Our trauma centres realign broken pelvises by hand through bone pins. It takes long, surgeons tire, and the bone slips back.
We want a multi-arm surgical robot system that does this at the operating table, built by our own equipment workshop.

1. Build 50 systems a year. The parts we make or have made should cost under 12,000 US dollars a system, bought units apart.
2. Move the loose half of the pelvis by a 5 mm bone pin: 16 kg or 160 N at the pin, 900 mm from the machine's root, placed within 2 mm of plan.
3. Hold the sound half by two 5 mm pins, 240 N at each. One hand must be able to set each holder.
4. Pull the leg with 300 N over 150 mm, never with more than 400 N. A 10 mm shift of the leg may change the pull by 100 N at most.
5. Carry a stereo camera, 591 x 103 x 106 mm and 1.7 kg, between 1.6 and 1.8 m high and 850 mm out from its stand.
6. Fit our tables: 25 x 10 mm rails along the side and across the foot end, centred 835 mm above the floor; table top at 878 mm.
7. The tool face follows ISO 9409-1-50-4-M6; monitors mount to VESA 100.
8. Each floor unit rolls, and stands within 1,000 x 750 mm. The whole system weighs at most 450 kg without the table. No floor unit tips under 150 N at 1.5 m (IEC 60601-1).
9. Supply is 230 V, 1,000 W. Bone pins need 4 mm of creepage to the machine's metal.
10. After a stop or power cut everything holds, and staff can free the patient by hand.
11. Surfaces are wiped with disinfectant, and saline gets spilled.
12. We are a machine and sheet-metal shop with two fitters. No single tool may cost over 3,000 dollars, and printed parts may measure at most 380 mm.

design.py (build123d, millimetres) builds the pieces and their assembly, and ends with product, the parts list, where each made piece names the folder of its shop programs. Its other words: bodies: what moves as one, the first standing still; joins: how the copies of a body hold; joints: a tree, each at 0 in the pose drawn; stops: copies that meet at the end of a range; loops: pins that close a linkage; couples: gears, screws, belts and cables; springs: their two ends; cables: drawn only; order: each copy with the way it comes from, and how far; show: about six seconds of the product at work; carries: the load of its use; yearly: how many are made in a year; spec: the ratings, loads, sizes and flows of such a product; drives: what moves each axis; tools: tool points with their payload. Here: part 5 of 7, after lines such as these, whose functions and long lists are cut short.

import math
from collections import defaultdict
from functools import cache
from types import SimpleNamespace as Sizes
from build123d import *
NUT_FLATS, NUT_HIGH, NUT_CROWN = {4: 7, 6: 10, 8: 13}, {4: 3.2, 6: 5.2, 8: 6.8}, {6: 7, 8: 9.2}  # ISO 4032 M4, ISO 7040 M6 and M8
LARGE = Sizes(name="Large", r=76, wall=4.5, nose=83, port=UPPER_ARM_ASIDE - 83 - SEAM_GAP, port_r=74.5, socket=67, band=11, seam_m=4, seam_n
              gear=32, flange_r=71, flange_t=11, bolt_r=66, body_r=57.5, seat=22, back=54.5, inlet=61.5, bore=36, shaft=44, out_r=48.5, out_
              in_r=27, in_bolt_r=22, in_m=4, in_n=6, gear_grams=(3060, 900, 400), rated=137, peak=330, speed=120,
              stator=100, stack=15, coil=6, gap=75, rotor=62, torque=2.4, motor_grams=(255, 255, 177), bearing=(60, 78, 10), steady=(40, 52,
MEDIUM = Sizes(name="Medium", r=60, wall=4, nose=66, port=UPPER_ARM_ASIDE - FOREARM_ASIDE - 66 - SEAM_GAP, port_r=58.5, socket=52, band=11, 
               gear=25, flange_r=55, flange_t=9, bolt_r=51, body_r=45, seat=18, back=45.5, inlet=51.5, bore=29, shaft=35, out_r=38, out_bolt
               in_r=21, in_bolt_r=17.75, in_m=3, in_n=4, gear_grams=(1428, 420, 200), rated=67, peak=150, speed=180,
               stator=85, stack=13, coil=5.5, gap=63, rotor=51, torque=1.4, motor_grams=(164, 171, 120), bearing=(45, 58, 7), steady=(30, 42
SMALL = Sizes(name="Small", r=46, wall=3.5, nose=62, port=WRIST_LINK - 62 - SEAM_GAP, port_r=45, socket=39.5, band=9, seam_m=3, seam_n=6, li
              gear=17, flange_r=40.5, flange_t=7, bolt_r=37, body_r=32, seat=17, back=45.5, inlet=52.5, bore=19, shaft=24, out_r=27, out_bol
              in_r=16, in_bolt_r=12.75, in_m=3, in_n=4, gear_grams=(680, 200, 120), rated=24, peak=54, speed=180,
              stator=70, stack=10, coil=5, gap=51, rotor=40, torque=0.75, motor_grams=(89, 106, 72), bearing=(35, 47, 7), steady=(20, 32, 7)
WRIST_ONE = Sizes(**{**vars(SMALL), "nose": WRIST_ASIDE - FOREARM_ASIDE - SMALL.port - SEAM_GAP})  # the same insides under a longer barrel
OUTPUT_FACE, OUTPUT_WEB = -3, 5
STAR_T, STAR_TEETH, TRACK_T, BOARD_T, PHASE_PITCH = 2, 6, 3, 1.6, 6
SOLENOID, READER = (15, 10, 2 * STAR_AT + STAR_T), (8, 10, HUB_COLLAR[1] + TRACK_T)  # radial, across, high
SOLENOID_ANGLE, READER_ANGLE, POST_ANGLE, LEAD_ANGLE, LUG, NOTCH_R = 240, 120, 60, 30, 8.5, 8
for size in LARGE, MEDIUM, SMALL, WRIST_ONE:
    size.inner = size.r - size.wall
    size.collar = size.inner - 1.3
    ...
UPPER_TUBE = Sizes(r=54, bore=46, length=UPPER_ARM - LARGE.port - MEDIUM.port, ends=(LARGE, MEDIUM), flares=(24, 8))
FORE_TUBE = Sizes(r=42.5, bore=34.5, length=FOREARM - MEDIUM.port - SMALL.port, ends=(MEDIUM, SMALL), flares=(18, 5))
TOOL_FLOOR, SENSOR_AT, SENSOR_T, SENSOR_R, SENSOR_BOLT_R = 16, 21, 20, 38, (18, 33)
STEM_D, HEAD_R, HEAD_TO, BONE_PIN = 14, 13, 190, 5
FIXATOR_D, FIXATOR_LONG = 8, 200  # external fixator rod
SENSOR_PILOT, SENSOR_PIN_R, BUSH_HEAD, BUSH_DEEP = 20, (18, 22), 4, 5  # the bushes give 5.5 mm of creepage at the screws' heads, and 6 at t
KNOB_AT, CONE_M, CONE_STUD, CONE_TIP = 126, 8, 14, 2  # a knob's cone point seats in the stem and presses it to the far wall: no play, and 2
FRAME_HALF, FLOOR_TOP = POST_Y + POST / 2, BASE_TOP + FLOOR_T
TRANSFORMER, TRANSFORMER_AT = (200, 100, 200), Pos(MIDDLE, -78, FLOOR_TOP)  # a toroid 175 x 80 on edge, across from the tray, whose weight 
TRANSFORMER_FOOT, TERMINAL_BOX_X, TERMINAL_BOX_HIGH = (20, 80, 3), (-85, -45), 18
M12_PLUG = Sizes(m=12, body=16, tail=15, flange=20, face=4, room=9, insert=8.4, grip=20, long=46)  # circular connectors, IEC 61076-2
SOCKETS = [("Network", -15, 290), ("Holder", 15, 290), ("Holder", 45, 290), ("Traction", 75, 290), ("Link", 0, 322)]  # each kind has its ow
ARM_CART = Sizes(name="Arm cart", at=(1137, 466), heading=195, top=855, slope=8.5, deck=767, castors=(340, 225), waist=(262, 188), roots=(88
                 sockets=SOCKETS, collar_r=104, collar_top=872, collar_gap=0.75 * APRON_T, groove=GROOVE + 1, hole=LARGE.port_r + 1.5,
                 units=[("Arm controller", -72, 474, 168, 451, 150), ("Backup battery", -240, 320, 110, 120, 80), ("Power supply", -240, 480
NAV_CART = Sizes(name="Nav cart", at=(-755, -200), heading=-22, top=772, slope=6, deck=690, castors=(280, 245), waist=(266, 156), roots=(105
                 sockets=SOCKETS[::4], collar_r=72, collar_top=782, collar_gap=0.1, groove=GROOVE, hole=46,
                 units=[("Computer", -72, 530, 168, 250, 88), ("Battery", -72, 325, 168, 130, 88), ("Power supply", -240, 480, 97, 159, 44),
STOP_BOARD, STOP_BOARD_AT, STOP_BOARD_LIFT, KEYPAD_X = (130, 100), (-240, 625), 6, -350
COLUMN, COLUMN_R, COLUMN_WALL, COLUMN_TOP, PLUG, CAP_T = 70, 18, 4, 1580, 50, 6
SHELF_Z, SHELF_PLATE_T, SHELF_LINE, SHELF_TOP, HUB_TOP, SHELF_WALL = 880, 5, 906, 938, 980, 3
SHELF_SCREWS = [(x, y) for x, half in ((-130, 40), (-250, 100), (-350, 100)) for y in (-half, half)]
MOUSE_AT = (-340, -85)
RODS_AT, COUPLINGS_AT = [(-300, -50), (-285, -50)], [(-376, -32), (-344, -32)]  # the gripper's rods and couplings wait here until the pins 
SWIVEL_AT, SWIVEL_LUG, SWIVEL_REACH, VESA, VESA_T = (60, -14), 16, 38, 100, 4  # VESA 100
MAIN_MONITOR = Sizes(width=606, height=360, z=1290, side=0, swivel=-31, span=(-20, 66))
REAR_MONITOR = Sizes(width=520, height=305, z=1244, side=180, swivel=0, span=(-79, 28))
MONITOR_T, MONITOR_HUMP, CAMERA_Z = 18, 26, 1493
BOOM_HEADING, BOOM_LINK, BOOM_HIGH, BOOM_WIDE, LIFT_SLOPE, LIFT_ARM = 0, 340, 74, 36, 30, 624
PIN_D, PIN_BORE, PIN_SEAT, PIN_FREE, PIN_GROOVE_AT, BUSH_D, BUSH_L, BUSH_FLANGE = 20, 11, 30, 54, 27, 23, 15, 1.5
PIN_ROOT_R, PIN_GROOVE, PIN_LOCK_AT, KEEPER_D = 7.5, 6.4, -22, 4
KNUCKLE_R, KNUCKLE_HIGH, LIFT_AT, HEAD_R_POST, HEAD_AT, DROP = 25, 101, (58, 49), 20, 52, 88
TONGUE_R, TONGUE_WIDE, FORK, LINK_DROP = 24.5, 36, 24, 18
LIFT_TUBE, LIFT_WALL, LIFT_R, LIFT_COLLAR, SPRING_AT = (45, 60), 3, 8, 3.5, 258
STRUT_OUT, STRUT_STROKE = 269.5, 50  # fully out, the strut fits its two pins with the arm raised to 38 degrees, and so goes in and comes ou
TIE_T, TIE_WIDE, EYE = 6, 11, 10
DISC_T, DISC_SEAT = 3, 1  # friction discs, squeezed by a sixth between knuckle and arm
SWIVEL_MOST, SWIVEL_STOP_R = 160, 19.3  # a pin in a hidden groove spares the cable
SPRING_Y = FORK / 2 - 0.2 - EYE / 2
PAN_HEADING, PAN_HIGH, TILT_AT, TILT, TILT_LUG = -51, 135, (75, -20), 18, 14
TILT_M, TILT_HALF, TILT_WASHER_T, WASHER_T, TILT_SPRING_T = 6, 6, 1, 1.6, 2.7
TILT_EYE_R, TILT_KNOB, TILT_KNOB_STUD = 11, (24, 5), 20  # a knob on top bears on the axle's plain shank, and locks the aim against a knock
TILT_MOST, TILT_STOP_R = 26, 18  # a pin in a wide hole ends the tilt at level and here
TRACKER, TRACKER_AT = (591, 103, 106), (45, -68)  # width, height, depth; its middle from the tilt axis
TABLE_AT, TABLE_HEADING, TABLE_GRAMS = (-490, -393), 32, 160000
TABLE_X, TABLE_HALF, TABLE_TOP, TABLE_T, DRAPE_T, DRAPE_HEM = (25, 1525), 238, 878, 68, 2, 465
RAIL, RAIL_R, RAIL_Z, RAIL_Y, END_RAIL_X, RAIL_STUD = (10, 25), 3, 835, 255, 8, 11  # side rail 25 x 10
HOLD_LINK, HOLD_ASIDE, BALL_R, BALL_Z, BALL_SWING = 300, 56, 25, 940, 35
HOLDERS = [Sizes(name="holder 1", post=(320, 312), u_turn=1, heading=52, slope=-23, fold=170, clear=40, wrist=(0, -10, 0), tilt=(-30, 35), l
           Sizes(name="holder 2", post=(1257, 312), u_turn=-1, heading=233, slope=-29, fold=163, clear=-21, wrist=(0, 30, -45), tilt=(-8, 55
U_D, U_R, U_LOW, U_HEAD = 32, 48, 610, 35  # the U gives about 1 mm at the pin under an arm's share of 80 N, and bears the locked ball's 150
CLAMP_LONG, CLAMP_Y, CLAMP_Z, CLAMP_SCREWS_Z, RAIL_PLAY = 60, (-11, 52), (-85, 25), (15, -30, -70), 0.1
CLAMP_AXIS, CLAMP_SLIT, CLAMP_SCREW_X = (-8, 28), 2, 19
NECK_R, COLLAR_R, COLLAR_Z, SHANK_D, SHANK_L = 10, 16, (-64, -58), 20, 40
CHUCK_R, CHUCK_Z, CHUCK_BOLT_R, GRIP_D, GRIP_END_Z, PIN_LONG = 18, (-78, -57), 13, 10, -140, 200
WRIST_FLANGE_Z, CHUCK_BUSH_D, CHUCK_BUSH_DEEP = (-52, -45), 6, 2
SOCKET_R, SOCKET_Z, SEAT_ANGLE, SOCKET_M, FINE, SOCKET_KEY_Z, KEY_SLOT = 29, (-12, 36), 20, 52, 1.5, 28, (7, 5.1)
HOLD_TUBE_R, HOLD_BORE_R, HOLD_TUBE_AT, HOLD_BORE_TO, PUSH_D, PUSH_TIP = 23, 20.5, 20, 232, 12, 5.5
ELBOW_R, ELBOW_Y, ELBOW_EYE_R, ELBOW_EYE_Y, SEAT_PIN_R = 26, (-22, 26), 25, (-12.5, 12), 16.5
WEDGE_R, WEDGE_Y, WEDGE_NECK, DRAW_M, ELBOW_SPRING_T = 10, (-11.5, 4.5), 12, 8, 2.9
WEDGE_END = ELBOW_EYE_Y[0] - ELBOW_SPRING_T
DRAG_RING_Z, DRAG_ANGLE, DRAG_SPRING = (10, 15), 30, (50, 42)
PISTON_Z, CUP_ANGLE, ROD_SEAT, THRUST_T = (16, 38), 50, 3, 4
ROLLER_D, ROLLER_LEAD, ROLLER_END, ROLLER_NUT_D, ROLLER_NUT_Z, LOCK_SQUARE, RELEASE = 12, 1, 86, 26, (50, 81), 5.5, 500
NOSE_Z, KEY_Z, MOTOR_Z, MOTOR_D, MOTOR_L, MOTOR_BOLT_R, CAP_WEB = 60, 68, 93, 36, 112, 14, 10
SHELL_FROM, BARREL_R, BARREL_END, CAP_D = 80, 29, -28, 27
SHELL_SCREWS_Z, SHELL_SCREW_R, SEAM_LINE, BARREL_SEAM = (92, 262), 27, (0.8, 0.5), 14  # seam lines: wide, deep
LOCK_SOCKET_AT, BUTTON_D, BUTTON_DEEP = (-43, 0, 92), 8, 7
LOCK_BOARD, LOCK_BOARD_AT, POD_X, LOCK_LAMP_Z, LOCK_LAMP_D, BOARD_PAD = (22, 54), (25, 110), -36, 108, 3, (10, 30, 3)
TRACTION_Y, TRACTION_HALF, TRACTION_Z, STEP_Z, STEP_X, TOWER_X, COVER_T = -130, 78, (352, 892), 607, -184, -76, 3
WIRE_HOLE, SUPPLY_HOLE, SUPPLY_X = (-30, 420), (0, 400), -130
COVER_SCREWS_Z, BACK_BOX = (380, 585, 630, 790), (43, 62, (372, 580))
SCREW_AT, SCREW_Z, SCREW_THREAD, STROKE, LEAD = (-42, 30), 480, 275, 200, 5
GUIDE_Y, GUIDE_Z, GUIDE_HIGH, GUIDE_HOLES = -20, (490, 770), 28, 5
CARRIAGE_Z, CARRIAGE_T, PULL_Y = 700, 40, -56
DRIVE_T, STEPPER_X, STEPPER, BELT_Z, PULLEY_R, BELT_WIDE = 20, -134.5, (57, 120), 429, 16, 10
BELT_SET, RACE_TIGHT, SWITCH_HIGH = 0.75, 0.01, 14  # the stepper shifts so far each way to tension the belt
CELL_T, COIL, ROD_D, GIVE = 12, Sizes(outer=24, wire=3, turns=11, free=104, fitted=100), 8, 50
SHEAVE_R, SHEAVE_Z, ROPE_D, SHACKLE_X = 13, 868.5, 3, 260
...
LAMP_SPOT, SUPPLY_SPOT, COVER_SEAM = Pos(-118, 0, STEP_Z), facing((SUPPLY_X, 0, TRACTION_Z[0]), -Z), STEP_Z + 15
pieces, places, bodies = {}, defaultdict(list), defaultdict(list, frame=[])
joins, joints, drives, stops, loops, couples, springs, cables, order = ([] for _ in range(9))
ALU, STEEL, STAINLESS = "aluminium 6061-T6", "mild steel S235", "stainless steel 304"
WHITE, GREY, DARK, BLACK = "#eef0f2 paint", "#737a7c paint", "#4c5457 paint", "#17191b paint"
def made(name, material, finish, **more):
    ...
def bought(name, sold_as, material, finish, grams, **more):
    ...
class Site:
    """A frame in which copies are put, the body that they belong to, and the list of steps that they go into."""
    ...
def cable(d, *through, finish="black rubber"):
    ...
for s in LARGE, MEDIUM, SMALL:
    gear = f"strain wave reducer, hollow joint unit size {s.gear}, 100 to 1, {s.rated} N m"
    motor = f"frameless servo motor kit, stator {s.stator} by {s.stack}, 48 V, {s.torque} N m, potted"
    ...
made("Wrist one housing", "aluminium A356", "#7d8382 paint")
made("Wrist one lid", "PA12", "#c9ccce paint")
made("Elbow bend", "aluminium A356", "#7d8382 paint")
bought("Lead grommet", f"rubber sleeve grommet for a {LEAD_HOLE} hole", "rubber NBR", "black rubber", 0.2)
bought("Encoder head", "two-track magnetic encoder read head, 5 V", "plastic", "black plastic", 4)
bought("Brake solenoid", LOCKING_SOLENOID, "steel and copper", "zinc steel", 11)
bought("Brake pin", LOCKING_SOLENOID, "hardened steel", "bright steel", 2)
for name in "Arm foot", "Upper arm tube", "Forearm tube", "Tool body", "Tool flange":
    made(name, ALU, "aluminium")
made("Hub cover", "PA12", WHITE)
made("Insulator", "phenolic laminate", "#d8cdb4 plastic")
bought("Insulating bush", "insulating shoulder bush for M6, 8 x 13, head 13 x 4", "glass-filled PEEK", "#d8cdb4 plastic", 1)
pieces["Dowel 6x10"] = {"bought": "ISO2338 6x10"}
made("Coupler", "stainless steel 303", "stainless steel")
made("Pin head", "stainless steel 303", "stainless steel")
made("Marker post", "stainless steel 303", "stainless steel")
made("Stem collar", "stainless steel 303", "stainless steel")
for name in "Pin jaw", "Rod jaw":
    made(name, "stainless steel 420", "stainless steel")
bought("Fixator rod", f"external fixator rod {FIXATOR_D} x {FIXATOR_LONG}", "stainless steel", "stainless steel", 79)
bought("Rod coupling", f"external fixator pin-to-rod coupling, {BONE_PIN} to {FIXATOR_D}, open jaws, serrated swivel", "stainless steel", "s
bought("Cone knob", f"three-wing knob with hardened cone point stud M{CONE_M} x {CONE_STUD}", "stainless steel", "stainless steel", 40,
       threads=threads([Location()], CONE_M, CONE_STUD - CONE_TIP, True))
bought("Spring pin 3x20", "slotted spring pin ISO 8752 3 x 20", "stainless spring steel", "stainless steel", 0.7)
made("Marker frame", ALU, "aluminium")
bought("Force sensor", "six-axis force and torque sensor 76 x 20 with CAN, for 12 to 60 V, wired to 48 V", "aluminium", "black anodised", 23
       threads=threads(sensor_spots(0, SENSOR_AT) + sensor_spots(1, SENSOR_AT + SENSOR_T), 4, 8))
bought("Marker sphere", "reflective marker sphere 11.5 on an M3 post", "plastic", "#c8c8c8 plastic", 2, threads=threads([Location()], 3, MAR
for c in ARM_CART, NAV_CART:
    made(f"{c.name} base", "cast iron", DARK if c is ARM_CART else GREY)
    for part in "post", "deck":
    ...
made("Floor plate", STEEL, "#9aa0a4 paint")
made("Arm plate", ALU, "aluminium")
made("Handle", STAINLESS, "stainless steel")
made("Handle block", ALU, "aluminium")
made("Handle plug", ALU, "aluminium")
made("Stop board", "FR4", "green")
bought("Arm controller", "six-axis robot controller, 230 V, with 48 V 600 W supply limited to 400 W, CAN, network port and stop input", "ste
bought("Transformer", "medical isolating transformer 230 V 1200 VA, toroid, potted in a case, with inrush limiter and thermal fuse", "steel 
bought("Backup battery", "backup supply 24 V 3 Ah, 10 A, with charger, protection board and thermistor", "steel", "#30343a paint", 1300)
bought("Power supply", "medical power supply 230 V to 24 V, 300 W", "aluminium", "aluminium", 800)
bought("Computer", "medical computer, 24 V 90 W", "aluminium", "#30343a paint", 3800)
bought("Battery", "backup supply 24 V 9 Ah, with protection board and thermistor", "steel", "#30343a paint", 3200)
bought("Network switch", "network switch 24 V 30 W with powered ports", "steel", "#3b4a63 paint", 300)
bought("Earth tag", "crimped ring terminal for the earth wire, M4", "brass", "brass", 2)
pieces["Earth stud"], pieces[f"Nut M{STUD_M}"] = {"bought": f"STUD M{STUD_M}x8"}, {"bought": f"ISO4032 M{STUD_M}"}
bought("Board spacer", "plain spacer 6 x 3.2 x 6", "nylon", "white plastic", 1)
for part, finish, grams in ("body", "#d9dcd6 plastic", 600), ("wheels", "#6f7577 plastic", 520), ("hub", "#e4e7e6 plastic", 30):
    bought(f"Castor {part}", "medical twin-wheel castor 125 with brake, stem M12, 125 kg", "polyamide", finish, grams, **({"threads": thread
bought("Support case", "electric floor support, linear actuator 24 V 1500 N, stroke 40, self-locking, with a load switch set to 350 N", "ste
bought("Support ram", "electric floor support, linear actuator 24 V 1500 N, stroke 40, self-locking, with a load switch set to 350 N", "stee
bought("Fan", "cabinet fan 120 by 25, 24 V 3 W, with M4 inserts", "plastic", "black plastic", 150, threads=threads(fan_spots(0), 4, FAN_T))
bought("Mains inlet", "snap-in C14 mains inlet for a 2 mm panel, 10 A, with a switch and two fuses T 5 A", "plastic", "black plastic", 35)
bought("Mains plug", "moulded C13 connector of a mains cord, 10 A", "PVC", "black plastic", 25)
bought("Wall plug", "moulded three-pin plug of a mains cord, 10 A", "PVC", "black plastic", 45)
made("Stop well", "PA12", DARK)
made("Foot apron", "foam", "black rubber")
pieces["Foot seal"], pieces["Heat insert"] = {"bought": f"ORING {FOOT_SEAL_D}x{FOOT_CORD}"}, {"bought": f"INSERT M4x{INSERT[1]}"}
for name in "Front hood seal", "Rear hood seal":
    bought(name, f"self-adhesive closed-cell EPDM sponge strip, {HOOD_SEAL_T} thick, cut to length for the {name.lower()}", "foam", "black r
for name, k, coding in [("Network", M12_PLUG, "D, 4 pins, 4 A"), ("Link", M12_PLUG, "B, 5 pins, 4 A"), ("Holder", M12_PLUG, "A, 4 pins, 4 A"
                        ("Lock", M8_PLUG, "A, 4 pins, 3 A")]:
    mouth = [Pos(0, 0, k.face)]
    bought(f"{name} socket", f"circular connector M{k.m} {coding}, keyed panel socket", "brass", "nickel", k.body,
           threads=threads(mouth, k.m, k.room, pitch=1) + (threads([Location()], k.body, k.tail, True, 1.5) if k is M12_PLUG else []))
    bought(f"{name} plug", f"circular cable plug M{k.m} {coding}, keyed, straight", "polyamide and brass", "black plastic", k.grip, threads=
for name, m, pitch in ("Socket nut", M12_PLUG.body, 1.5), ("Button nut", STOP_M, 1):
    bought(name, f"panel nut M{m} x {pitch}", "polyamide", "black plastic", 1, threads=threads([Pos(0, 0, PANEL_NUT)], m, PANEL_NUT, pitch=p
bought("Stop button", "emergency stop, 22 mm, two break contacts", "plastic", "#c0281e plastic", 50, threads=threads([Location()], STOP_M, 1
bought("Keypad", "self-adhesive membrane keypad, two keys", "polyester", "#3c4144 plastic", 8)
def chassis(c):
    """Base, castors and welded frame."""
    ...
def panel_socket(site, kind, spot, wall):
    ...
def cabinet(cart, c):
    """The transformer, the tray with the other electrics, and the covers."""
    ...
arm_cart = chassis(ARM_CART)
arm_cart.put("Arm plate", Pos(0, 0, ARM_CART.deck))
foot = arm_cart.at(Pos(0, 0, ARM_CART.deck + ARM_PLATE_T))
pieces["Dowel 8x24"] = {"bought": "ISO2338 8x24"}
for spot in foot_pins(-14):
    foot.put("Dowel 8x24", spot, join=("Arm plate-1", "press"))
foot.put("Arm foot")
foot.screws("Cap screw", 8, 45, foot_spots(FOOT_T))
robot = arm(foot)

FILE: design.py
# ---- Navigation cart: its pieces
made("Column", "aluminium 6063-T6", WHITE)
made("Lift arm", "aluminium 6063-T6", WHITE)
for name in "Column cap", "Shelf bracket", "Boom link", "Lift knuckle", "Head knuckle", "Pan block", "Tilt bracket", "Aiming handle":
    made(name, ALU, WHITE)
for name in "Column foot", "Monitor bracket", "Swivel block":
    made(name, ALU, "aluminium")
for name in "Column sleeve", "Shelf hub", "Shelf tray", "Lift collar":
    made(name, "PA12", WHITE)
made("Shelf plate", "aluminium 5052-H32", WHITE)
made("Vesa plate", STEEL, BLACK)
made("Tie rod", STEEL, "zinc steel")
made("Swivel pin", "alloy steel 42CrMo4", "nickel")
pieces["Aiming handle"]["threads"] = threads([Pos(0, 0, -3)], 10, 12, True)
pieces["Pan block"]["threads"] = threads([facing((0, 0, -PAN_HIGH), -Z)], 10, 18)
bought("Cable hook", "cable peg on a flange with two holes", "stainless steel", "stainless steel", 70)
bought("Boom plug", "push-in hole plug with a knob, for a 9 hole", "polyethylene", "#4c5457 plastic", 2)
bought("Mouse", "sealed wireless mouse", "silicone", "#eef0f2 plastic", 90)
for size, inches, grams in ("Main", 27, 4300), ("Rear", 23, 3200):
    bought(f"{size} monitor", f"monitor {inches} inch, 24 V 30 W, VESA 100", "plastic", "#40474c plastic", grams, threads=threads(vesa_spots(MONITOR_BACK), 4, 10))
    bought(f"{size} screen", f"monitor {inches} inch, 24 V 30 W, VESA 100", "glass", "#0c0f12 plastic", 500)
bought("Room camera", "USB camera 5 V 1 W on a hollow stud M10", "plastic", "black plastic", 40, threads=threads([Location()], 10, COLUMN_WALL, True))
for _, d in COLUMN_HOLES:
    bought(f"Grommet {d}", f"rubber grommet for a {d} hole", "rubber", "black rubber", d // 10)
bought("Rivet nut", "blind rivet nut M6, flat head, sheet 3-5.5, steel", "steel", "zinc steel", 4.7, threads=threads([Pos(0, 0, -10)], 6, 6.5))
bought("Crush tube", f"plain spacer 9 x 6.1 x {COLUMN - COLUMN_WALL}", "steel", "zinc steel", 18)
bought("Friction washer", "fibre friction washer 22 x 8.4 x 1", "phenolic fibre", "#6b4a2f plastic", 1)
bought("Tilt washer", "fibre friction washer 20 x 6.4 x 1", "phenolic fibre", "#6b4a2f plastic", 1)
bought("Wide washer", f"wide washer ISO 7093, 18 x 6.4 x {WASHER_T}", "steel", "blackened steel", 3)
bought("Tilt spring", f"three disc springs 18 x 6.2 x 0.7 in series, free height 4.2, 720 N at {TILT_SPRING_T}, drawn flat", "spring steel", "blackened steel", 4)
bought("Tilt knob", f"knurled thumb screw DIN 653 M{TILT_M} x {TILT_KNOB_STUD}", "steel", "blackened steel", 22, threads=threads([Location()], TILT_M, TILT_KNOB_STUD, True))
pieces[f"Lock nut M{TILT_M}"] = {"bought": f"ISO7040 M{TILT_M}"}
bought("Brake disc", "rubber-cork friction washer 22 x 8.2 x 3", "rubber", "black rubber", 1)
bought("Flanged sleeve", "steel-backed plain bearing 20 x 23 x 15 with flange", "steel, bronze and PTFE", "bronze", 14)
bought("Plain sleeve", "steel-backed plain bearing 20 x 23 x 15", "steel, bronze and PTFE", "bronze", 11)
for part, finish, grams in ("rod", "chrome", 90), ("tube", BLACK, 190):
    bought(f"Spring {part}", f"gas strut 10/22 with eyes, {STRUT_OUT} extended, stroke {STRUT_STROKE}, 1200 N", "steel", finish, grams)
SPACERS = (FORK - 0.4 - TIE_T - EYE, FORK - 0.4 - TIE_T, 21)
for length in SPACERS:
    bought(f"Spacer {length:g}", f"spacer tube 9 x 6.1, cut to {length:g}", "nylon", "white plastic", 1)
TRACKER_NAME = "infrared stereo tracker 591 x 103 x 106, powered over Ethernet, 20 W"
bought("Tracker case", TRACKER_NAME, "plastic", "#f2f4f6 plastic", 1500, threads=threads([Pos(-TRACKER_AT[0], 0, 0) * spot for spot in tracker_spots(TRACKER[1] / 2)], 4, 8))
bought("Tracker left window", TRACKER_NAME, "acrylic", "#10141f plastic", 60)
bought("Tracker right window", TRACKER_NAME, "acrylic", "#10141f plastic", 60)
bought("Tracker face", TRACKER_NAME, "plastic", "#b4bcc2 plastic", 80)

nav = chassis(NAV_CART)
nav.put("Column foot", travel=30)
nav.screws("Cap screw", 8, 60, column_foot_spots(FLOOR_TOP + PLUG))
nav.put("Column", travel=500)
nav.screws("Sunk screw", 5, 12, plug_spots(FLOOR_TOP + PLUG / 2))
nav.put(f"Grommet {COLUMN_HOLES[0][1]}", COLUMN_HOLES[0][0], -Y, 10)
cabinet(nav, NAV_CART)
nav.put("Column sleeve", travel=820)
nav.put("Shelf bracket", way=-X)
nav.step([nav.place("Crush tube", spot) for spot in shelf_bracket_spots(COLUMN_WALL - COLUMN / 2)], X, COLUMN)
nav.screws("Cap screw", 6, 90, shelf_bracket_spots(COLUMN / 2))
nav.put("Cable hook", HOOK_SPOT, -Z, 5)
nav.screws("Cap screw", 5, 10, hook_spots(3))
nav.put("Shelf plate", travel=720)
nav.screws("Cap screw", 6, 16, shelf_plate_spots(SHELF_Z))
nav.put("Shelf hub", travel=720)
nav.put("Shelf tray")
nav.screws("Cap screw", 4, 12, [Pos(x, y, SHELF_Z + 7) for x, y in SHELF_SCREWS])
nav.put("Mouse", Pos(*MOUSE_AT, SHELF_TOP - 4), join=("Shelf tray-1", "rests"))
for rod_at, coupling_at in zip(RODS_AT, COUPLINGS_AT):
    nav.put("Fixator rod", facing((*rod_at, SHELF_TOP - 4 + FIXATOR_D / 2), Y), join=("Shelf tray-1", "rests"))
    nav.put("Rod coupling", Pos(*coupling_at, SHELF_TOP - 4), join=("Shelf tray-1", "rests"))
nav.put("Column cap")
nav.screws("Sunk screw", 5, 12, plug_spots(COLUMN_TOP - PLUG / 2))
for spot, d in COLUMN_HOLES[1:]:
    nav.put(f"Grommet {d}", spot, Plane(spot).z_dir, 10)
nav.put("Room camera", facing((COLUMN / 2, 0, CAMERA_Z), X), X, 10)
for size, m in ("Main", MAIN_MONITOR), ("Rear", REAR_MONITOR):
    seat, name = nav.at(monitor_seat(m)), f"{size.lower()} monitor"
    for spot in monitor_bracket_spots(COLUMN / 2):
        seat.put("Rivet nut", spot, X, 20, join=("Column-1", "press"))
    bracket = seat.put("Monitor bracket", way=X)
    seat.screws("Cap screw", 6, 25, monitor_bracket_spots(COLUMN / 2 + 7))
    pivot = seat.at(Pos(*SWIVEL_AT))
    washer = pivot.put("Friction washer", Pos(0, 0, -16), travel=10)
    head = pivot.at(Rot(0, 0, m.swivel), name).aside()
    swivel = head.put("Swivel block")
    head.put("Vesa plate", way=X)
    head.screws("Sunk screw", 5, 12, swivel_spots(MONITOR_BACK))
    head.unit([f"{size} monitor", f"{size} screen"], way=X)
    head.screws("Cap screw", 4, 12, vesa_spots(SWIVEL_REACH))
    head.put("Friction washer", Pos(0, 0, 15), -X, 30)
    pivot.bring(head, name, X, 60)
    joins.append([*pivot.screws("Cap screw", 8, 45, [Pos(0, 0, 16)]), bracket, "glue"])  # thread locker
    pivot.joint(name, "hinge", "frame", name, range=m.span, holds_by=[washer, swivel])


def across(y, x=0, z=0):
    return facing((x, y, z), Y)


def brake_discs(site, knuckle):
    floor = TONGUE_WIDE / 2 - DISC_SEAT
    return [site.put("Brake disc", facing((0, side * floor, 0), Y * side), Y * side, 10, join=(knuckle, "glue")) for side in (1, -1)]


def swivel(seat, name, holder, turn, piece, spot, r, side, hangs=False, stop_pins=(), locks=()):
    """A hollow pin pressed into the holder at this site, and a piece that turns on it in two bushes."""
    pin = seat.put("Swivel pin", travel=PIN_SEAT + 5, join=(holder, "press"))
    joins.extend([screw, holder, "glue"] for screw in seat.screws("Set screw", 4, 12, pin_lock_spots(PIN_ROOT_R + 12, locks)))  # thread locker
    part = seat.at(Pos(0, 0, BUSH_FLANGE) * Rot(180 * hangs, 0, 0) * Rot(0, 0, turn), name)
    built, sleeves = part.aside(), Pos(0, 0, BUSH_FLANGE if hangs else -BUSH_FLANGE) * Rot(180 * hangs, 0, 0)
    knuckle, inward = built.put(piece), Z if hangs else -Z
    built.put("Plain sleeve", sleeves * Pos(0, 0, PIN_FREE - BUSH_L), inward, join=(knuckle, "press"))
    built.put("Flanged sleeve", sleeves, inward, join=(knuckle, "press"))
    pins = [built.dowel(5, 16, stop * Pos(0, 0, -10.5), knuckle, Plane(stop).z_dir) for stop in stop_pins]
    seat.bring(built, name)
    if hangs:
        part.dowel(KEEPER_D, 36, PAN_KEEPER * Pos(0, 0, -38), knuckle, Y)
    screw = part.screws("Set screw", 6, 12, [groove_spot(spot, PIN_ROOT_R + 12, side)])
    seat.joint(name, "hinge", seat.body, name, holds_by=[screw[0], pin])
    return part, knuckle, *pins


link, link_name, *stop_pins = swivel(nav.at(Pos(0, 0, COLUMN_TOP + CAP_T)), "boom swing", "Column cap-1", BOOM_HEADING - NAV_CART.heading, "Boom link", UNDERSIDE, KNUCKLE_R - 2, -Y, stop_pins=LINK_STOPS)
knee, knee_name = swivel(link.at(Pos(BOOM_LINK, 0, BOOM_HIGH)), "boom elbow", link_name, 0, "Lift knuckle", UNDERSIDE, KNUCKLE_R, -X, locks=[-Y])
link.put("Boom plug", LINK_PLUG, -X, 10, join=(link_name, "glue"))  # bedded in sealant
for joint, middle, pair in zip(joints[-2:], (NAV_CART.heading - BOOM_HEADING, 0), zip(stop_pins, ("Column cap-1", knee_name))):
    joint["range"] = [middle - SWIVEL_MOST, middle + SWIVEL_MOST]
    stops += [{"joint": joint["name"], "at": angle, "between": list(pair)} for angle in joint["range"]]
root = knee.at(Pos(LIFT_AT[0], 0, LIFT_AT[1]))
lift = root.at(Rot(0, -LIFT_SLOPE, 0), "boom lift")
crown = root.at(Pos(LIFT_ARM * cos(LIFT_SLOPE), 0, LIFT_ARM * sin(LIFT_SLOPE)), "boom head")
strut = root.at(Pos(0, SPRING_Y, -LINK_DROP) * Rot(0, -math.degrees(math.atan2(SPRING_SPAN.Z, SPRING_SPAN.X)), 0))
root.put("Tie rod", Plane((0, 0.2 - FORK / 2, -LINK_DROP), x_dir=(cos(LIFT_SLOPE), 0, sin(LIFT_SLOPE)), z_dir=Y).location, X, body="tie rod")
root.put(f"Spacer {SPACERS[0]:g}", across(0.2 - FORK / 2 + TIE_T, z=-LINK_DROP), -Z, 20)
strut.unit([("Spring rod", "strut rod"), ("Spring tube", "strut tube")], way=X)
root.dowel(6, 35, across(0.5 - TONGUE_WIDE / 2, z=-LINK_DROP), knee_name, Y)
discs = brake_discs(root, knee_name)
lift_name = lift.put("Lift arm", way=X, travel=LIFT_ARM + 60)
root.dowel(8, LIFT_TUBE[0], across(-LIFT_TUBE[0] / 2), knee_name, Y)
lift.put(f"Spacer {SPACERS[2]:g}", across(SPRING_Y - EYE / 2 - SPACERS[2], SPRING_AT), Z, 40)
lift.put(f"Spacer {SPACERS[0]:g}", across(SPRING_Y + EYE / 2, SPRING_AT), Z, 40)
lift.dowel(6, LIFT_TUBE[0], across(-LIFT_TUBE[0] / 2, SPRING_AT), lift_name, Y)
lift.put("Lift collar", Pos(SPRING_AT, 0, 0), X, 420)
lift.screws("Sunk screw", 3, 6, [COLLAR_SCREW])
along_lift = Vector(cos(LIFT_SLOPE), 0, sin(LIFT_SLOPE))
crown.put(f"Spacer {SPACERS[1]:g}", across(0.2 - FORK / 2 + TIE_T, z=-LINK_DROP), along_lift, 60)
head = crown.aside()
crown_name = head.put("Head knuckle")
brake_discs(head, crown_name)
crown.bring(head, "boom head", along_lift)
crown.dowel(8, LIFT_TUBE[0], across(-LIFT_TUBE[0] / 2), crown_name, Y)
crown.dowel(6, 35, across(0.5 - TONGUE_WIDE / 2, z=-LINK_DROP), crown_name, Y)
# The strut carries the arm's 24 N m to within 1.2 at every height; the four discs hold 12
root.joint("boom lift", "hinge", "boom elbow", "boom lift", axis=-Y, range=[-LIFT_SLOPE, 7], holds_by=[discs[0], lift_name])
crown.joint("boom head", "hinge", "boom lift", "boom head", axis=-Y)
root.joint("tie rod", "hinge", "boom elbow", "tie rod", (0, 0.2 + (TIE_T - FORK) / 2, -LINK_DROP), -Y)
strut.joint("strut eye", "hinge", "boom elbow", "strut rod", axis=-Y)
strut.joint("strut", "slide", "strut rod", "strut tube", (130, 0, 0), X, range=[-20, round(STRUT_OUT - SPRING_SPAN.length, 1)])
loops += [{"between": ["tie rod", "boom head"], "at": crown.point(0, 0.2 + (TIE_T - FORK) / 2, -LINK_DROP), "axis": crown.way(Y)},
          {"between": ["strut tube", "boom lift"], "at": lift.point(SPRING_AT, SPRING_Y, 0), "axis": lift.way(Y)}]
pan, pan_name = swivel(crown.at(Pos(HEAD_AT, 0, -DROP) * Rot(180, 0, 0)), "tracker pan", crown_name, PAN_HEADING - BOOM_HEADING, "Pan block", PAN_MOUTH, HEAD_R_POST, -X, True, locks=[-Y, Y])
joints[-1]["range"] = [-203 - PAN_HEADING, -18 - PAN_HEADING]
pan.put("Aiming handle", facing((0, 0, -PAN_HIGH), -Z), -Z, 20)
hinge = pan.at(Pos(TILT_AT[0], 0, TILT_AT[1]))
washer = hinge.put("Tilt washer", across(TILT_HALF), Y, 10)
tilt = hinge.at(Rot(0, TILT, 0), "tracker tilt")
camera = tilt.aside()
bracket = camera.put("Tilt bracket")
camera.unit(["Tracker case", "Tracker left window", "Tracker right window", "Tracker face"], Pos(TRACKER_AT[0], 0, TRACKER_AT[1]), -Z)
camera.screws("Cap screw", 4, 10, tracker_spots(TRACKER_TOP + 4))
hinge.bring(camera, "tracker", X)
pack = tilt.at(facing((0, -TILT_HALF, 0), -Y))
for piece, z in ("Tilt washer", 0), ("Wide washer", TILT_WASHER_T), ("Tilt spring", TILT_WASHER_T + WASHER_T):
    pack.put(piece, Pos(0, 0, z), travel=10)
pack.screws("Cap screw", TILT_M, 40, [Pos(0, 0, TILT_WASHER_T + WASHER_T + TILT_SPRING_T)])
tilt.put(f"Lock nut M{TILT_M}", across(TILT_HALF + TILT_LUG), Y, 15)
hinge.put("Tilt knob", Pos(0, 0, TILT_M / 2 + TILT_KNOB_STUD), travel=TILT_KNOB_STUD)
tilt_stop = hinge.dowel(4, 20, across(-4, -TILT_STOP_R), pan_name, Y, 30)
hinge.joint("tracker tilt", "hinge", "tracker pan", "tracker tilt", axis=Y, range=[-TILT, TILT_MOST - TILT], holds_by=[washer, bracket])
stops += [{"joint": "tracker tilt", "at": angle, "between": [bracket, tilt_stop]} for angle in joints[-1]["range"]]


# ---- Table, holding arms and traction unit: their pieces
bought("Operating table", "operating table with 25 x 10 side rails, room equipment", "stainless steel", "#8d8b84 paint", TABLE_GRAMS)
bought("Drape", "table drape, room equipment", "fabric", "#5f8fd0 plastic", 400, prop=True)
made("Rail clamp", "stainless steel 303", "stainless steel")
made("U base", STAINLESS, "stainless steel")
for name in "Base ball", "Wrist ball", "Pin grip":
    made(name, "stainless steel 420", "stainless steel")
for name in "Ball socket", "Ball piston", "Clutch seat", "Sleeve cap":
    made(name, "alloy steel 42CrMo4", "nickel")
for name in "Post wedge", "Draw wedge", "Short push rod", "Long push rod":
    made(name, "alloy steel 42CrMo4", "blackened steel")
made("Pull rod", "steel C45", "blackened steel")
for name in "Holder tube", "Lock nose":
    made(name, "aluminium 7075-T6", "aluminium")
for name in "Motor sleeve", "Drive block", "Top block", "Carriage", "Sheave block":
    made(name, ALU, "aluminium")
for name in "Clutch ring", "Drag ring":
    made(name, "phosphor bronze", "bronze")
made("Wrist chuck", "stainless steel 303", "stainless steel")
made("Wrist insulator", "phenolic laminate", "#d8cdb4 plastic")
for name in "Post shell", "Post lid", "Fore shell", "Base bulb", "Wrist bulb", "Handle bulb", "Tower cover", "Step cover":
    made(name, "PA12", WHITE)
for name in "Traction fascia", "Driver box":
    made(name, "PA12", BLACK)
for name in "Traction spine", "Rail hook":
    made(name, ALU, BLACK)
made("Elbow cap", "acetal (POM)", "#737a7c plastic")
made("Sheave", "acetal (POM)", "white plastic")
made("Lock board", "FR4", "green")
made("Traction spring", "spring steel", "bright steel")
pieces["Ball socket"]["threads"] = threads([Pos(0, 0, SOCKET_Z[1])], SOCKET_M, SOCKET_Z[1] - HOLD_TUBE_AT + 2, pitch=FINE)
pieces["Holder tube"]["threads"] = threads([Pos(0, 0, SOCKET_Z[1] + 2)], SOCKET_M, SOCKET_Z[1] + 2 - HOLD_TUBE_AT, True, FINE)
LOCK_MOTOR = "geared DC motor 36 across, 24 V 1 A, 159 to 1, 3 N m, with square shaft, Hall counter, keyed side socket and a brake that lifts while it is fed"
ROLLER_SCREW, BALL_SCREW = "roller screw 12 by 1 with keyed nut, 17 kN static, ends machined to order", "ball screw 16 by 5 with flanged nut, cut to 275"
GUIDE, GEARED = "linear guide size 15, rail 280 with one carriage", "stepper motor 57 with 16 to 1 planetary gearbox and holding brake, 24 V 2 A"
bought("Lock motor", LOCK_MOTOR, "steel", "zinc steel", 460, threads=threads(motor_spots(MOTOR_Z), 3, 7))
bought("Lock shaft", LOCK_MOTOR, "steel", "bright steel", 10)
bought("Roller screw", ROLLER_SCREW, "bearing steel", "bright steel", 60, threads=threads([Pos(0, 0, ROLLER_END)], ROLLER_D, ROLLER_END - ROLLER_AT, True, ROLLER_LEAD))
bought("Roller nut", ROLLER_SCREW, "bearing steel", "grey steel", 95, threads=threads([Pos(0, 0, ROLLER_NUT_Z[1])], ROLLER_D, ROLLER_NUT_Z[1] - ROLLER_NUT_Z[0], pitch=ROLLER_LEAD))
bought("Thrust bearing", "needle thrust cage AXK 1226 between two washers, 29 kN static", "bearing steel", "bright steel", 9)
bought("Drag spring", "nested wave spring 50 x 42, free height 9, 800 N at 5, drawn flat", "spring steel", "blackened steel", 13)
bought("Wrist spring", "wave spring 50 x 43, free height 10, 100 N at 5, drawn flat", "spring steel", "blackened steel", 5)
bought("Elbow spring", f"three disc springs DIN 2093 C 25 in series, free height 4.8, 590 N at {ELBOW_SPRING_T}, drawn flat", "spring steel", "blackened steel", 6)
pieces[f"Washer M{DRAW_M}"] = {"bought": f"ISO7089 M{DRAW_M}"}
bought("Chuck bush", f"insulating shoulder bush for M4, {CHUCK_BUSH_D} x {CHUCK_BUSH_L}, head 9 x {BUSH_HEAD}", "glass-filled PEEK", "#d8cdb4 plastic", 1)
bought("Motor plug", "keyed right-angle plug of the lock motor's lead, 5 pins, 2 A", "polyamide", "white plastic", 1)
bought("Board pad", "self-adhesive foam pad {} x {} x {}".format(*BOARD_PAD), "foam", "black rubber", 0.2)
bought("Light pipe", f"panel light pipe {LOCK_LAMP_D} x 7.5", "polycarbonate", "clear", 0.1)

bought("Release button", f"sealed push button {BUTTON_D} mm, one make contact, 24 V", "plastic", "#737a7c plastic", 2)
bought("Clamp knob", "three-wing knob with stud M5 x 16", "stainless steel", "blackened steel", 21, threads=threads([Location()], 5, 16, True))
bought("Spring pin 8x30", "slotted spring pin ISO 8752 8 x 30, heavy duty, 42.76 kN", "spring steel", "blackened steel", 7)
bought("Stop washer", "wide washer 40 x 8.4 x 2", "stainless steel", "stainless steel", 19)
bought("Snap shackle", "snap shackle 60 long with swivel eye, opens under load, 4 kN", "stainless steel", "stainless steel", 35)
bought("Eye nut", f"eye nut DIN 582 M{ROD_D}", "stainless steel", "stainless steel", 45, threads=threads([Pos(0, 0, 8.5)], ROD_D, 8.5))
bought("Bone pin", "Schanz bone pin 5 x 200", "stainless steel", "stainless steel", 30)
bought("Ball screw", BALL_SCREW, "bearing steel", "bright steel", 440, threads=threads([Pos(0, 0, SCREW_THREAD)], 16, SCREW_THREAD, True, LEAD) + threads([Pos(0, 0, -16)], 12, 16, True, 1))
bought("Ball nut", BALL_SCREW, "bearing steel", "grey steel", 220, threads=threads([Pos(0, 0, 10)], 16, 50, pitch=LEAD))
bought("Shaft nut", "self-locking round nut M12 x 1", "steel", "blackened steel", 10, threads=threads([Pos(0, 0, 8)], 12, 8, pitch=1))
for bore, number in (12, 6001), (10, 6000):
    for race in "Inner", "Outer":
        bought(f"{race} race {bore}", f"sealed ball bearing {number}-2RS", "bearing steel", "bright steel", 6 if race == "Inner" else 14)
bought("Guide rail", GUIDE, "bearing steel", "bright steel", 400)
bought("Guide block", GUIDE, "bearing steel", "grey steel", 170, threads=threads(carriage_spots(GUIDE_TOP), 4, 6))
bought("Stepper", GEARED, "steel", "black paint", 1500, threads=threads([facing((x, y, 0), -Z) for x, y in corners_of(18, 18)], 4, 8))
bought("Stepper shaft", GEARED, "steel", "bright steel", 45)
bought("Belt pulley", "toothed pulley T5, 20 teeth, bore 10, tapped hub", "aluminium", "aluminium", 30, threads=threads([PULLEY_SCREW], 4, 6))
bought("Slip pulley", f"toothed pulley T5, 20 teeth, on a friction torque limiter set to {SLIP_TORQUE} N m, bore 10", "aluminium and steel", "aluminium", 90, threads=threads([PULLEY_SCREW], 4, 6))
bought("Toothed belt", "toothed belt T5, 10 wide, 285 long", "rubber", "black rubber", 8)
bought("Load cell", "ring load cell 1000 N, 5 V", "stainless steel", "stainless steel", 40)
bought("Sheave bolt", "shoulder bolt 8 by 10.6, M6", "steel", "blackened steel", 10, threads=threads([Pos(0, 0, -5.3)], 6, 9.7, True))
bought("End switch", "inductive end switch 8 x 8, 24 V, two-wire, senses at 2.5 mm", "plastic", "#d9a400 plastic", 3)
bought("Stepper driver", "stepper driver 24 V 3 A with CAN, load-cell and end-switch inputs", "aluminium", "#30343a paint", 120)
bought("Traction lamp", "status lamp 24 V 0.5 W", "plastic", "#f0eaea plastic", 25)

table = Site(Pos(*TABLE_AT) * Rot(0, 0, TABLE_HEADING))
table.put("Operating table")
table.put("Drape", travel=450, join=("Operating table-1", "rests"))


def holder_link(link, stud, stud_site, bulb, spring):
    """What both links of a holding arm share, once their insides are in: piston, ball, drag ring, socket and bulb."""
    piston = link.put("Ball piston", way=-Z, travel=30)
    end, ball = link.aside(), stud_site.place(stud)
    cup = end.put("Ball socket")
    cover = end.put(bulb, way=-Z, travel=100, join=(cup, "glue"))
    end.step([ball], Z, 180)
    lean = stud_site.way(Z).get_angle(link.way(Z))
    if lean > 1:
        end.steps[-1]["turn"] = {"at": link.point(0, 0, 0), "axis": stud_site.way(Z).cross(link.way(Z)).normalized(), "angle": lean}
    end.put("Drag ring", travel=80)
    end.put(spring, Pos(0, 0, DRAG_RING_Z[1]), travel=80)
    link.bring(end, f"{ball} in its socket", -Z, 70)
    link.screws("Set screw", 5, 8, socket_key_spots(SOCKET_R), room=30)  # they keep the socket from unscrewing
    if bulb in RELEASE_BUTTONS:
        link.put("Release button", RELEASE_BUTTONS[bulb], Plane(RELEASE_BUTTONS[bulb]).z_dir, 12, join=(cover, "glue"))  # bedded in sealant
    return [piston, ball]


def link_frame(link, shell):
    cover = link.put(shell)
    pipe = link.put("Holder tube", way=-Z, travel=HOLD_LINK)
    link.screws("Sunk screw", 3, 6, shell_spots(SHELL_SCREW_R))
    for spot in seat_pin_spots(ELBOW_EYE_Y[1] - 10):
        link.dowel(6, 16, ELBOW_AXIS * spot, pipe, -Y, 30)
    return cover, link.put("Clutch seat", ELBOW_AXIS, -Y, 30)


def holder(h):
    n, swing = h.name, math.degrees(math.asin((h.post[1] - RAIL_Y - CLAMP_AXIS[1]) / (2 * U_R)))
    swing = swing if h.u_turn > 0 else 180 - swing
    clamp = table.at(Pos(h.post[0] - 2 * U_R * cos(swing) - CLAMP_AXIS[0], RAIL_Y, RAIL_Z))
    jaw = clamp.put("Rail clamp", way=-X * h.u_turn, travel=260)
    u = clamp.at(Pos(*CLAMP_AXIS, -RAIL_Z) * Rot(0, 0, swing), f"{n} base")
    rod = u.put("U base", way=-Z, travel=150)
    clamp.screws("Cap screw", 8, 35, clamp_spots(CLAMP_Y[1]))
    clamp.screws("Wing knob", 8, 55, clamp_spots(RAIL[0] / 2 + 55, 0))
    u.put("Stop washer", Pos(0, 0, RAIL_Z + U_HEAD), travel=10)
    u.screws("Cap screw", 8, 16, [Pos(0, 0, RAIL_Z + U_HEAD + 2)])
    travel = [CLAMP_Z[1] - U_HEAD, RAIL_Z + CLAMP_Z[0] - U_LOW - U_R + 2]
    u.joint(f"{n} base", "turn-slide", "frame", u.body, (0, 0, RAIL_Z), range={"slide": travel, "turn": sorted([-15 * h.u_turn, 90 * h.u_turn])}, holds_by=[jaw, rod])
    stud = u.at(Pos(2 * U_R, 0, BALL_Z))
    post = stud.at(Rot(0, 0, h.heading - TABLE_HEADING - swing), f"{n} post").aside()
    shell, seat = link_frame(post, "Post shell")
    post.put("Short push rod", way=-Z, travel=290)
    lock = post.aside()
    nose = lock.put("Lock nose")
    jack = lock.unit([("Roller screw", f"{n} lock screw"), "Roller nut"], way=-Z, travel=40)
    drive = lock.aside()
    motor = drive.unit(["Lock motor", ("Lock shaft", f"{n} lock")])
    drive.screws("Set screw", 3, 10, motor_spots(MOTOR_Z - 4))
    lock.put("Motor sleeve", travel=10)
    lock.bring(drive, f"{n} motor", Z, 140)
    lock.put("Sleeve cap", travel=10)
    post.bring(lock, f"{n} lock", -Z, 210)
    key = post.screws("Set screw", 4, 12, [KEY_SPOT * Pos(0, 0, -0.5)])
    joins.append([key[0], nose, "glue"])  # thread locker
    post.put("Thrust bearing", Pos(0, 0, PISTON_Z[1]), -Z, 30)
    base_pair = holder_link(post, "Base ball", stud, "Base bulb", "Drag spring")
    post.put("Motor plug", way=-X, travel=20, join=(motor[0], "press"))
    pod = post.aside()
    lid = pod.put("Post lid")
    pod.put("Lock socket", LOCK_SOCKET, -X, 15, join=(lid, "glue"))
    ledges = pod.at(Plane((-LOCK_BOARD_AT[0], 0, LOCK_BOARD_AT[1]), x_dir=-Y, z_dir=-X).location)
    board = ledges.put("Lock board", way=-Z, travel=20)
    ledges.put("Board pad", way=-Z, travel=20, join=(board, "glue"))
    pod.put("Light pipe", LOCK_LAMP, -X, 15, join=(lid, "glue"))
    post.bring(pod, f"{n} lid", -X, 30)  # the leads of motor and button are plugged into the board through the lid's open back
    post.screws("Sunk screw", 3, 6, post_lid_spots(SHELL_SCREW_R))
    elbow = post.at(Pos(0, -HOLD_ASIDE / 2, HOLD_LINK))
    fore = elbow.at(Rot(0, 90 - h.slope, 0) * Rot(180, 0, 0) * Pos(0, HOLD_ASIDE / 2, -HOLD_LINK), f"{n} forearm").aside()
    fore_cover, _ = link_frame(fore, "Fore shell")
    fore.put("Long push rod", way=-Z, travel=290)
    wrist = fore.at(Rot(*h.wrist), f"{n} wrist")
    wrist_pair = holder_link(fore, "Wrist ball", wrist, h.cover, "Wrist spring")
    wrist.put("Wrist insulator", way=-Z, travel=10)
    wrist.put("Wrist chuck", way=-Z, travel=10)
    wrist.step([wrist.place("Chuck bush", spot) for spot in chuck_spots(CHUCK_Z[0])], -Z, 30)
    wrist.screws("Cap screw", 4, 40, chuck_spots(CHUCK_Z[0] - BUSH_HEAD))
    clutch = elbow.put("Clutch ring", facing((0, 0, 0), Y), -Y, 20)
    post.bring(fore, f"{n} forearm", -Y, 30)
    for link, wedge, way in (post, "Post wedge", Y), (fore, "Draw wedge", -Y):
        for piece, z in (wedge, 0), ("Elbow spring", WEDGE_END), (f"Washer M{DRAW_M}", WEDGE_END - WASHER_T):
            post.step([link.place(piece, ELBOW_AXIS * Pos(0, 0, z))], way, 30)
    post.screws("Cap screw", DRAW_M, 100, [facing((0, WASHER_T - WEDGE_END, HOLD_LINK), Y)])
    post.put(f"Lock nut M{DRAW_M}", facing((0, WEDGE_END - WASHER_T - HOLD_ASIDE, HOLD_LINK), -Y), -Y, 20)
    for link, cover in (post, shell), (fore, fore_cover):
        Site(link.frame, link.body, post.steps).put("Elbow cap", ELBOW_AXIS * Pos(0, 0, BARREL_END - 1), Y, 12, join=(cover, "snap"))
    stud.bring(post, n, Z, SHANK_L + 10)
    joins.append([base_pair[1], rod, "press"])
    stud.put("Spring pin 8x30", COLLAR_PIN * Pos(0, 0, -31), Y, 35, join=(base_pair[1], "press"))
    grip = Site(wrist.frame, wrist.body)
    grip.put("Pin grip", way=-Z, travel=30)
    grip.put("Cone knob", GRIP_SEAT * Pos(0, 0, CONE_STUD - CONE_TIP), X, CONE_STUD + 2)
    if h.cover == "Handle bulb":
        grip.put("Bone pin", PIN_HOLE * Rot(180, 0, 0) * Pos(0, 0, 30), Y, 60)
        grip.put("Clamp knob", facing((0, 0, GRIP_END_Z - 2 - BONE_PIN / 2), -Z), -Z, 18)
    else:
        grip.screws("Set screw", 5, 12, [facing((0, 0, GRIP_END_Z + 2 - BONE_PIN / 2), -Z)])
    stud.joint(f"{n} shoulder", "ball", u.body, post.body, range={"tilt": [-BALL_SWING, BALL_SWING], "lean": [-BALL_SWING, BALL_SWING], "turn": [-180, 180]},
               after={f"{n} elbow": h.slope - 90}, holds_by=base_pair)
    elbow.joint(f"{n} elbow", "hinge", post.body, fore.body, axis=Y, range=[h.slope - 90 - h.fold, h.slope - 90 + h.fold], after={f"{n} shoulder.turn": h.clear}, holds_by=[clutch, seat])
    wrist.joint(f"{n} wrist", "ball", fore.body, wrist.body, range={"tilt": h.tilt, "lean": h.lean, "turn": [-180, 180]}, holds_by=wrist_pair)
    post.joint(f"{n} lock", "hinge", post.body, f"{n} lock", (0, 0, MOTOR_Z), range=[0, RELEASE])
    post.joint(f"{n} lock screw", "screw", post.body, f"{n} lock screw", (0, 0, KEY_Z), pitch=ROLLER_LEAD, range=[0, RELEASE])
    couples.append({"follows": f"{n} lock screw", "drive": f"{n} lock", "ratio": 1, "between": [jack[0], motor[1]]})
    drives.append({"joint": f"{n} lock", "by": motor, "rated": 3, "peak": 6, "speed": 360, "brake": True})
    return Sizes(post=post, u=u, fore=fore, wrist=wrist)


pieces[f"Lock nut M{DRAW_M}"] = {"bought": f"ISO7040 M{DRAW_M}"}
holders = [holder(h) for h in HOLDERS]

traction = table.at(Pos(0, TRACTION_Y, 0))
unit = traction.aside()
spine = unit.put("Traction spine")
unit.put("Lead grommet", on_spine(*SUPPLY_HOLE), -X, 10, join=(spine, "glue"))
unit.put("Rail hook", way=X)
unit.screws("Cap screw", 5, 20, [on_spine(*at) for at in HOOK_SPOTS])
guide = unit.unit(["Guide rail", ("Guide block", "traction")], way=-X)
unit.screws("Cap screw", 4, 16, [on_spine(*at) * Pos(0, 0, 9.7) for at in GUIDE_SPOTS])
for at in SWITCH_SPOTS:
    unit.put("End switch", on_spine(*at), -X)
unit.screws("Button screw", 3, 20, [on_spine(*at) * Pos(0, 0, SWITCH_HIGH) for at in SWITCH_SPOTS])
axis, spindle = unit.aside(), Pos(*SCREW_AT, SCREW_Z)
slider = axis.at(body="traction")
carriage = slider.put("Carriage")
screw_pair = [axis.place("Ball screw", spindle, "ball screw"), slider.place("Ball nut", Pos(*SCREW_AT, NUT_Z))]
axis.step(screw_pair, Z, 340)
slider.screws("Cap screw", 5, 16, nut_spots(NUT_Z + 4.8))
cell = slider.put("Load cell", Pos(SCREW_AT[0], PULL_Y, CARRIAGE_Z - CELL_T), -Z)
coil = slider.put("Traction spring", Pos(SCREW_AT[0], PULL_Y, SPRING_FOOT), -Z)
pull = slider.put("Pull rod", Pos(SCREW_AT[0], PULL_Y, 0), -Z, 190, "pull rod")
stop_nut = slider.put(f"Lock nut M{ROD_D}", Pos(SCREW_AT[0], PULL_Y, NUT_Z), body="pull rod")
slider.put("Eye nut", Pos(SCREW_AT[0], PULL_Y, NUT_Z + NUT_CROWN[ROD_D]), body="pull rod")
for piece, z, bore, rows, way in ("Drive block", SCREW_Z - 16, 12, (0, 8), -Z), ("Top block", TOP_BLOCK_Z, 10, (0,), Z):
    mount = axis.aside()
    seat = mount.put(piece)
    for row in rows:
        races = mount.unit([f"Outer race {bore}", (f"Inner race {bore}", "ball screw")], Pos(*SCREW_AT, z + row), -way)
        joins.extend([[races[0], seat, "press"], [races[1], screw_pair[0], "press"]])
    axis.bring(mount, piece.lower(), way, 70)
axis.put("Shaft nut", spindle * Pos(0, 0, -24), -Z, body="ball screw")
stepper = axis.unit(["Stepper", ("Stepper shaft", "stepper")], Pos(STEPPER_X, SCREW_AT[1], SCREW_Z), travel=70)
axis.screws("Cap screw", 4, 25, stepper_spots(SCREW_Z - DRIVE_T))
pulleys = []
for x, body, piece in (SCREW_AT[0], "ball screw", "Belt pulley"), (STEPPER_X, "stepper", "Slip pulley"):
    wheel = axis.at(Pos(x, SCREW_AT[1], BELT_Z), body)
    pulleys.append(wheel.put(piece, way=-Z, travel=30))
    wheel.screws("Set screw", 4, 6, [PULLEY_SCREW])
belt = axis.put("Toothed belt", Pos((SCREW_AT[0] + STEPPER_X) / 2, SCREW_AT[1], BELT_Z), in_place="wound")
unit.bring(axis, "traction drive", -X)
unit.at(body="traction").screws("Cap screw", 4, 25, carriage_spots(SCREW_AT[0] - 20))
unit.put("Sheave block", way=-X)
unit.screws("Sunk screw", 5, 20, [behind_spine(*at) for at in DRIVE_SPOTS + TOP_SPOTS])
unit.screws("Sunk screw", 5, 16, [behind_spine(*at) for at in SHEAVE_SPOTS])
unit.put("Sheave", SHEAVE_AXLE, -Y, body="sheave")
unit.put("Sheave bolt", SHEAVE_AXLE, -Y)
unit.put("Stepper driver", driver_place(), X)
unit.screws("Cap screw", 4, 8, [driver_place() * spot for spot in ear_spots(*DRIVER[:2], 2)])
unit.put("Driver box", way=X)
unit.screws("Cap screw", 4, 12, [behind_spine(*at) * Pos(0, 0, 6) for at in BOX_SPOTS])
unit.put("Tower cover", way=-X, travel=80)
lower = unit.aside()
step_cover = lower.put("Step cover")
panel_socket(lower, "Traction", SUPPLY_SPOT, COVER_T)
lower.steps[-1] = {"put": lower.steps[-1]["put"], "path": [lower.way(Z) * 20, lower.way(X) * 160]}
unit.bring(lower, "step cover", -X, 190)
unit.screws("Sunk screw", 3, 10, cover_spots(TRACTION_HALF, COVER_SCREWS_Z))
unit.put("Traction fascia", way=Z - X, join=(step_cover, "glue"))
unit.put("Traction lamp", LAMP_SPOT, join=(step_cover, "glue"))  # bedded in sealant
traction.bring(unit, "traction unit", -Y, 160)
traction.put("Snap shackle", Pos(SHACKLE_X, PULL_Y, TABLE_TOP + DRAPE_T), join=("Drape-1", "rests"))
traction.screws("Cap screw", 8, 25, [facing((END_RAIL_X, 0, RAIL_Z - RAIL[1] / 2 - 25), -Z)])
pieces["Pull rod"]["threads"] = threads([Pos(0, 0, ROD_TOP)], ROD_D, ROD_TOP - NUT_Z + 4, True)
traction.joint("traction", "slide", "frame", "traction", (GUIDE_TOP + 14, GUIDE_Y, CARRIAGE_Z + 20), range=[-STROKE, 0])
traction.joint("ball screw", "hinge", "frame", "ball screw", (*SCREW_AT, SCREW_Z))
traction.joint("stepper", "hinge", "frame", "stepper", (STEPPER_X, SCREW_AT[1], SCREW_Z))
traction.joint("pull rod", "slide", "traction", "pull rod", (SCREW_AT[0], PULL_Y, NUT_Z), range=[0, GIVE])
traction.joint("sheave", "hinge", "frame", "sheave", tuple(SHEAVE_AXLE.position), Y)
stops += [{"joint": "pull rod", "at": 0, "between": [stop_nut, carriage]}, {"joint": "pull rod", "at": GIVE, "between": [pull, cell]}]
springs.append({"copy": coil, "from": ["pull rod", traction.point(SCREW_AT[0], PULL_Y, SPRING_FOOT)], "to": ["traction", traction.point(SCREW_AT[0], PULL_Y, CARRIAGE_Z - CELL_T)]})
couples += [{"follows": "ball screw", "drive": "traction", "ratio": -360 / LEAD, "between": screw_pair, "unit": True},
            {"follows": "stepper", "drive": "ball screw", "between": pulleys[::-1], "belt": belt}]
drives.append({"joint": "traction", "by": stepper, "rated": 300, "peak": SLIP_FORCE, "speed": 3, "brake": True})

table.bring(arm_cart, "arm cart", X, 900)
table.bring(nav, "navigation cart", Y, 1800)


def back(*points):
    """The same points of a cable, passed the other way."""
    return [[*p[:2], *(-way for way in p[2:])] for p in points[::-1]]


def leads(d, apart, *through):
    """The plus and the minus lead, side by side."""
    for side, finish in (0.5, "red plastic"), (-0.5, "black plastic"):
        cable(d, *[[body, point + apart * side, *way] for body, point, *way in through], finish=finish)


def through_joint(site, s, output):
    """From the output flange through the cable tube, and over onto the drive board."""
    r, top = 3 * s.cable, s.board_at + BOARD_T
    return [site.via(0, 0, OUTPUT_FACE - OUTPUT_WEB + 4, way=Z, body=output), site.via(0, 0, top, way=Z), site.via(-r, 0, top + r, way=-X), site.via(-2 * r, 0, top, way=-Z)]


def out_of_port(site, s, d):
    """From the drive board's notch, down beside the motor, and into the side port."""
    x, z, r = s.post_r + 3.8 + d / 2, s.board_at + BOARD_T / 2, 3 * d
    return [site.via(s.board_r - NOTCH_R, 0, z, way=X), site.via(max(x, s.board_r - NOTCH_R + r * 0.8), 0, z - r - 4, way=-Z), site.via(max(x, s.board_r) + r, 0, s.nose, way=X)]


def along(site, *heights):
    return [site.via(0, 0, z, way=Z) for z in heights]


def terminal(cart, c, name, offset=0):
    """Leaves the terminal strip of a unit on the tray."""
    _, x, z, _, height, depth = next(unit for unit in c.units if unit[0] == name)
    return cart.via(x + offset, FRAME_HALF - depth - 3, z + height / 2 - 11, way=-Y)

def winding(cart, side, y):
    """Leaves the transformer's terminal box: the primary at the rear, the secondary at the front."""
    return cart.at(TRANSFORMER_AT).via(TERMINAL_BOX_X[side], y, TRANSFORMER[2] + TERMINAL_BOX_HIGH / 2, way=X if side else -X)


def stop_terminal(x, z):
    return arm_cart.via(STOP_BOARD_AT[0] + x, FRAME_HALF - STOP_BOARD_LIFT - BOARD_T, STOP_BOARD_AT[1] + z, way=-Y)


def plugged(site, kind, spot, k=M12_PLUG):
    """Screws a cable's plug into its socket, and gives the point where the cable leaves it."""
    Site(site.frame, site.body).put(f"{kind} plug", spot, Plane(spot).z_dir, 12)
    return site.at(spot).via(0, 0, k.face + k.long, way=Z)


def to_socket(cart, k):
    _, y, z = SOCKETS[k]
    return [cart.via(-306, y, z + 70, way=-Z), cart.via(REAR_X + M12_PLUG.tail, y, z, way=-X)]


def from_socket(cart, k):
    kind, y, z = SOCKETS[k]
    return [plugged(cart, kind, on_rear(y, z)), cart.via(REAR_X - 125, y, 130, way=-Z)]


def lying(site, *plan):
    return [site.via(x, y, 5) for x, y in plan]


GREY_LEAD = "#c4c7c9 plastic"
for site, s in (robot.j1, LARGE), (robot.j2, LARGE), (robot.j3, MEDIUM), (robot.j4, SMALL), (robot.j5, SMALL), (robot.j6, SMALL):
    terminals, solenoid = site.at(Pos(lead_hole(s, 0)) * Rot(0, 0, LEAD_ANGLE)), site.at(solenoid_place(s))
    for k, colour in (-1, "red plastic"), (0, "yellow plastic"), (1, "blue plastic"):
        cable(2, *[terminals.via(0, k * y, z, way=Z) for y, z in ((2.1, s.plate_at - 1), (2.1, s.plate_top), (PHASE_PITCH, s.board_at + BOARD_T))], finish=colour)
    cable(4, *along(site.at(reader_place(s)), READER[2], s.post))
    leads(1.5, solenoid.way(Y) * 2, *along(solenoid, SOLENOID[2], s.post))
cable(LARGE.cable, terminal(arm_cart, ARM_CART, "Arm controller", 60), arm_cart.via(-6, -45, 715, way=Z), *along(foot, -25, 40), *through_joint(robot.j1, LARGE, "frame"))
cable(LARGE.cable, *out_of_port(robot.j1, LARGE, LARGE.cable), *through_joint(robot.j2, LARGE, "shoulder"))
cable(MEDIUM.cable, *out_of_port(robot.j2, LARGE, MEDIUM.cable), robot.upper.via(14, 0, UPPER_TUBE.length / 2, way=Z), *back(*out_of_port(robot.j3, MEDIUM, MEDIUM.cable)))
cable(MEDIUM.cable, *back(*through_joint(robot.j3, MEDIUM, "forearm")), robot.bend.via(ELBOW_BEND_R, 0, 0, way=X), robot.fore.via(10, 0, FORE_TUBE.length / 2, way=Z),
      *back(*out_of_port(robot.j4, WRIST_ONE, SMALL.cable)))
cable(SMALL.cable, *back(*through_joint(robot.j4, SMALL, "wrist 1")), *back(*out_of_port(robot.j5, SMALL, SMALL.cable)))
cable(SMALL.cable, *back(*through_joint(robot.j5, SMALL, "wrist 2")), *back(*out_of_port(robot.j6, SMALL, SMALL.cable)))
cable(SMALL.cable, *back(*through_joint(robot.j6, SMALL, "tool")), *along(robot.tool, SENSOR_AT))
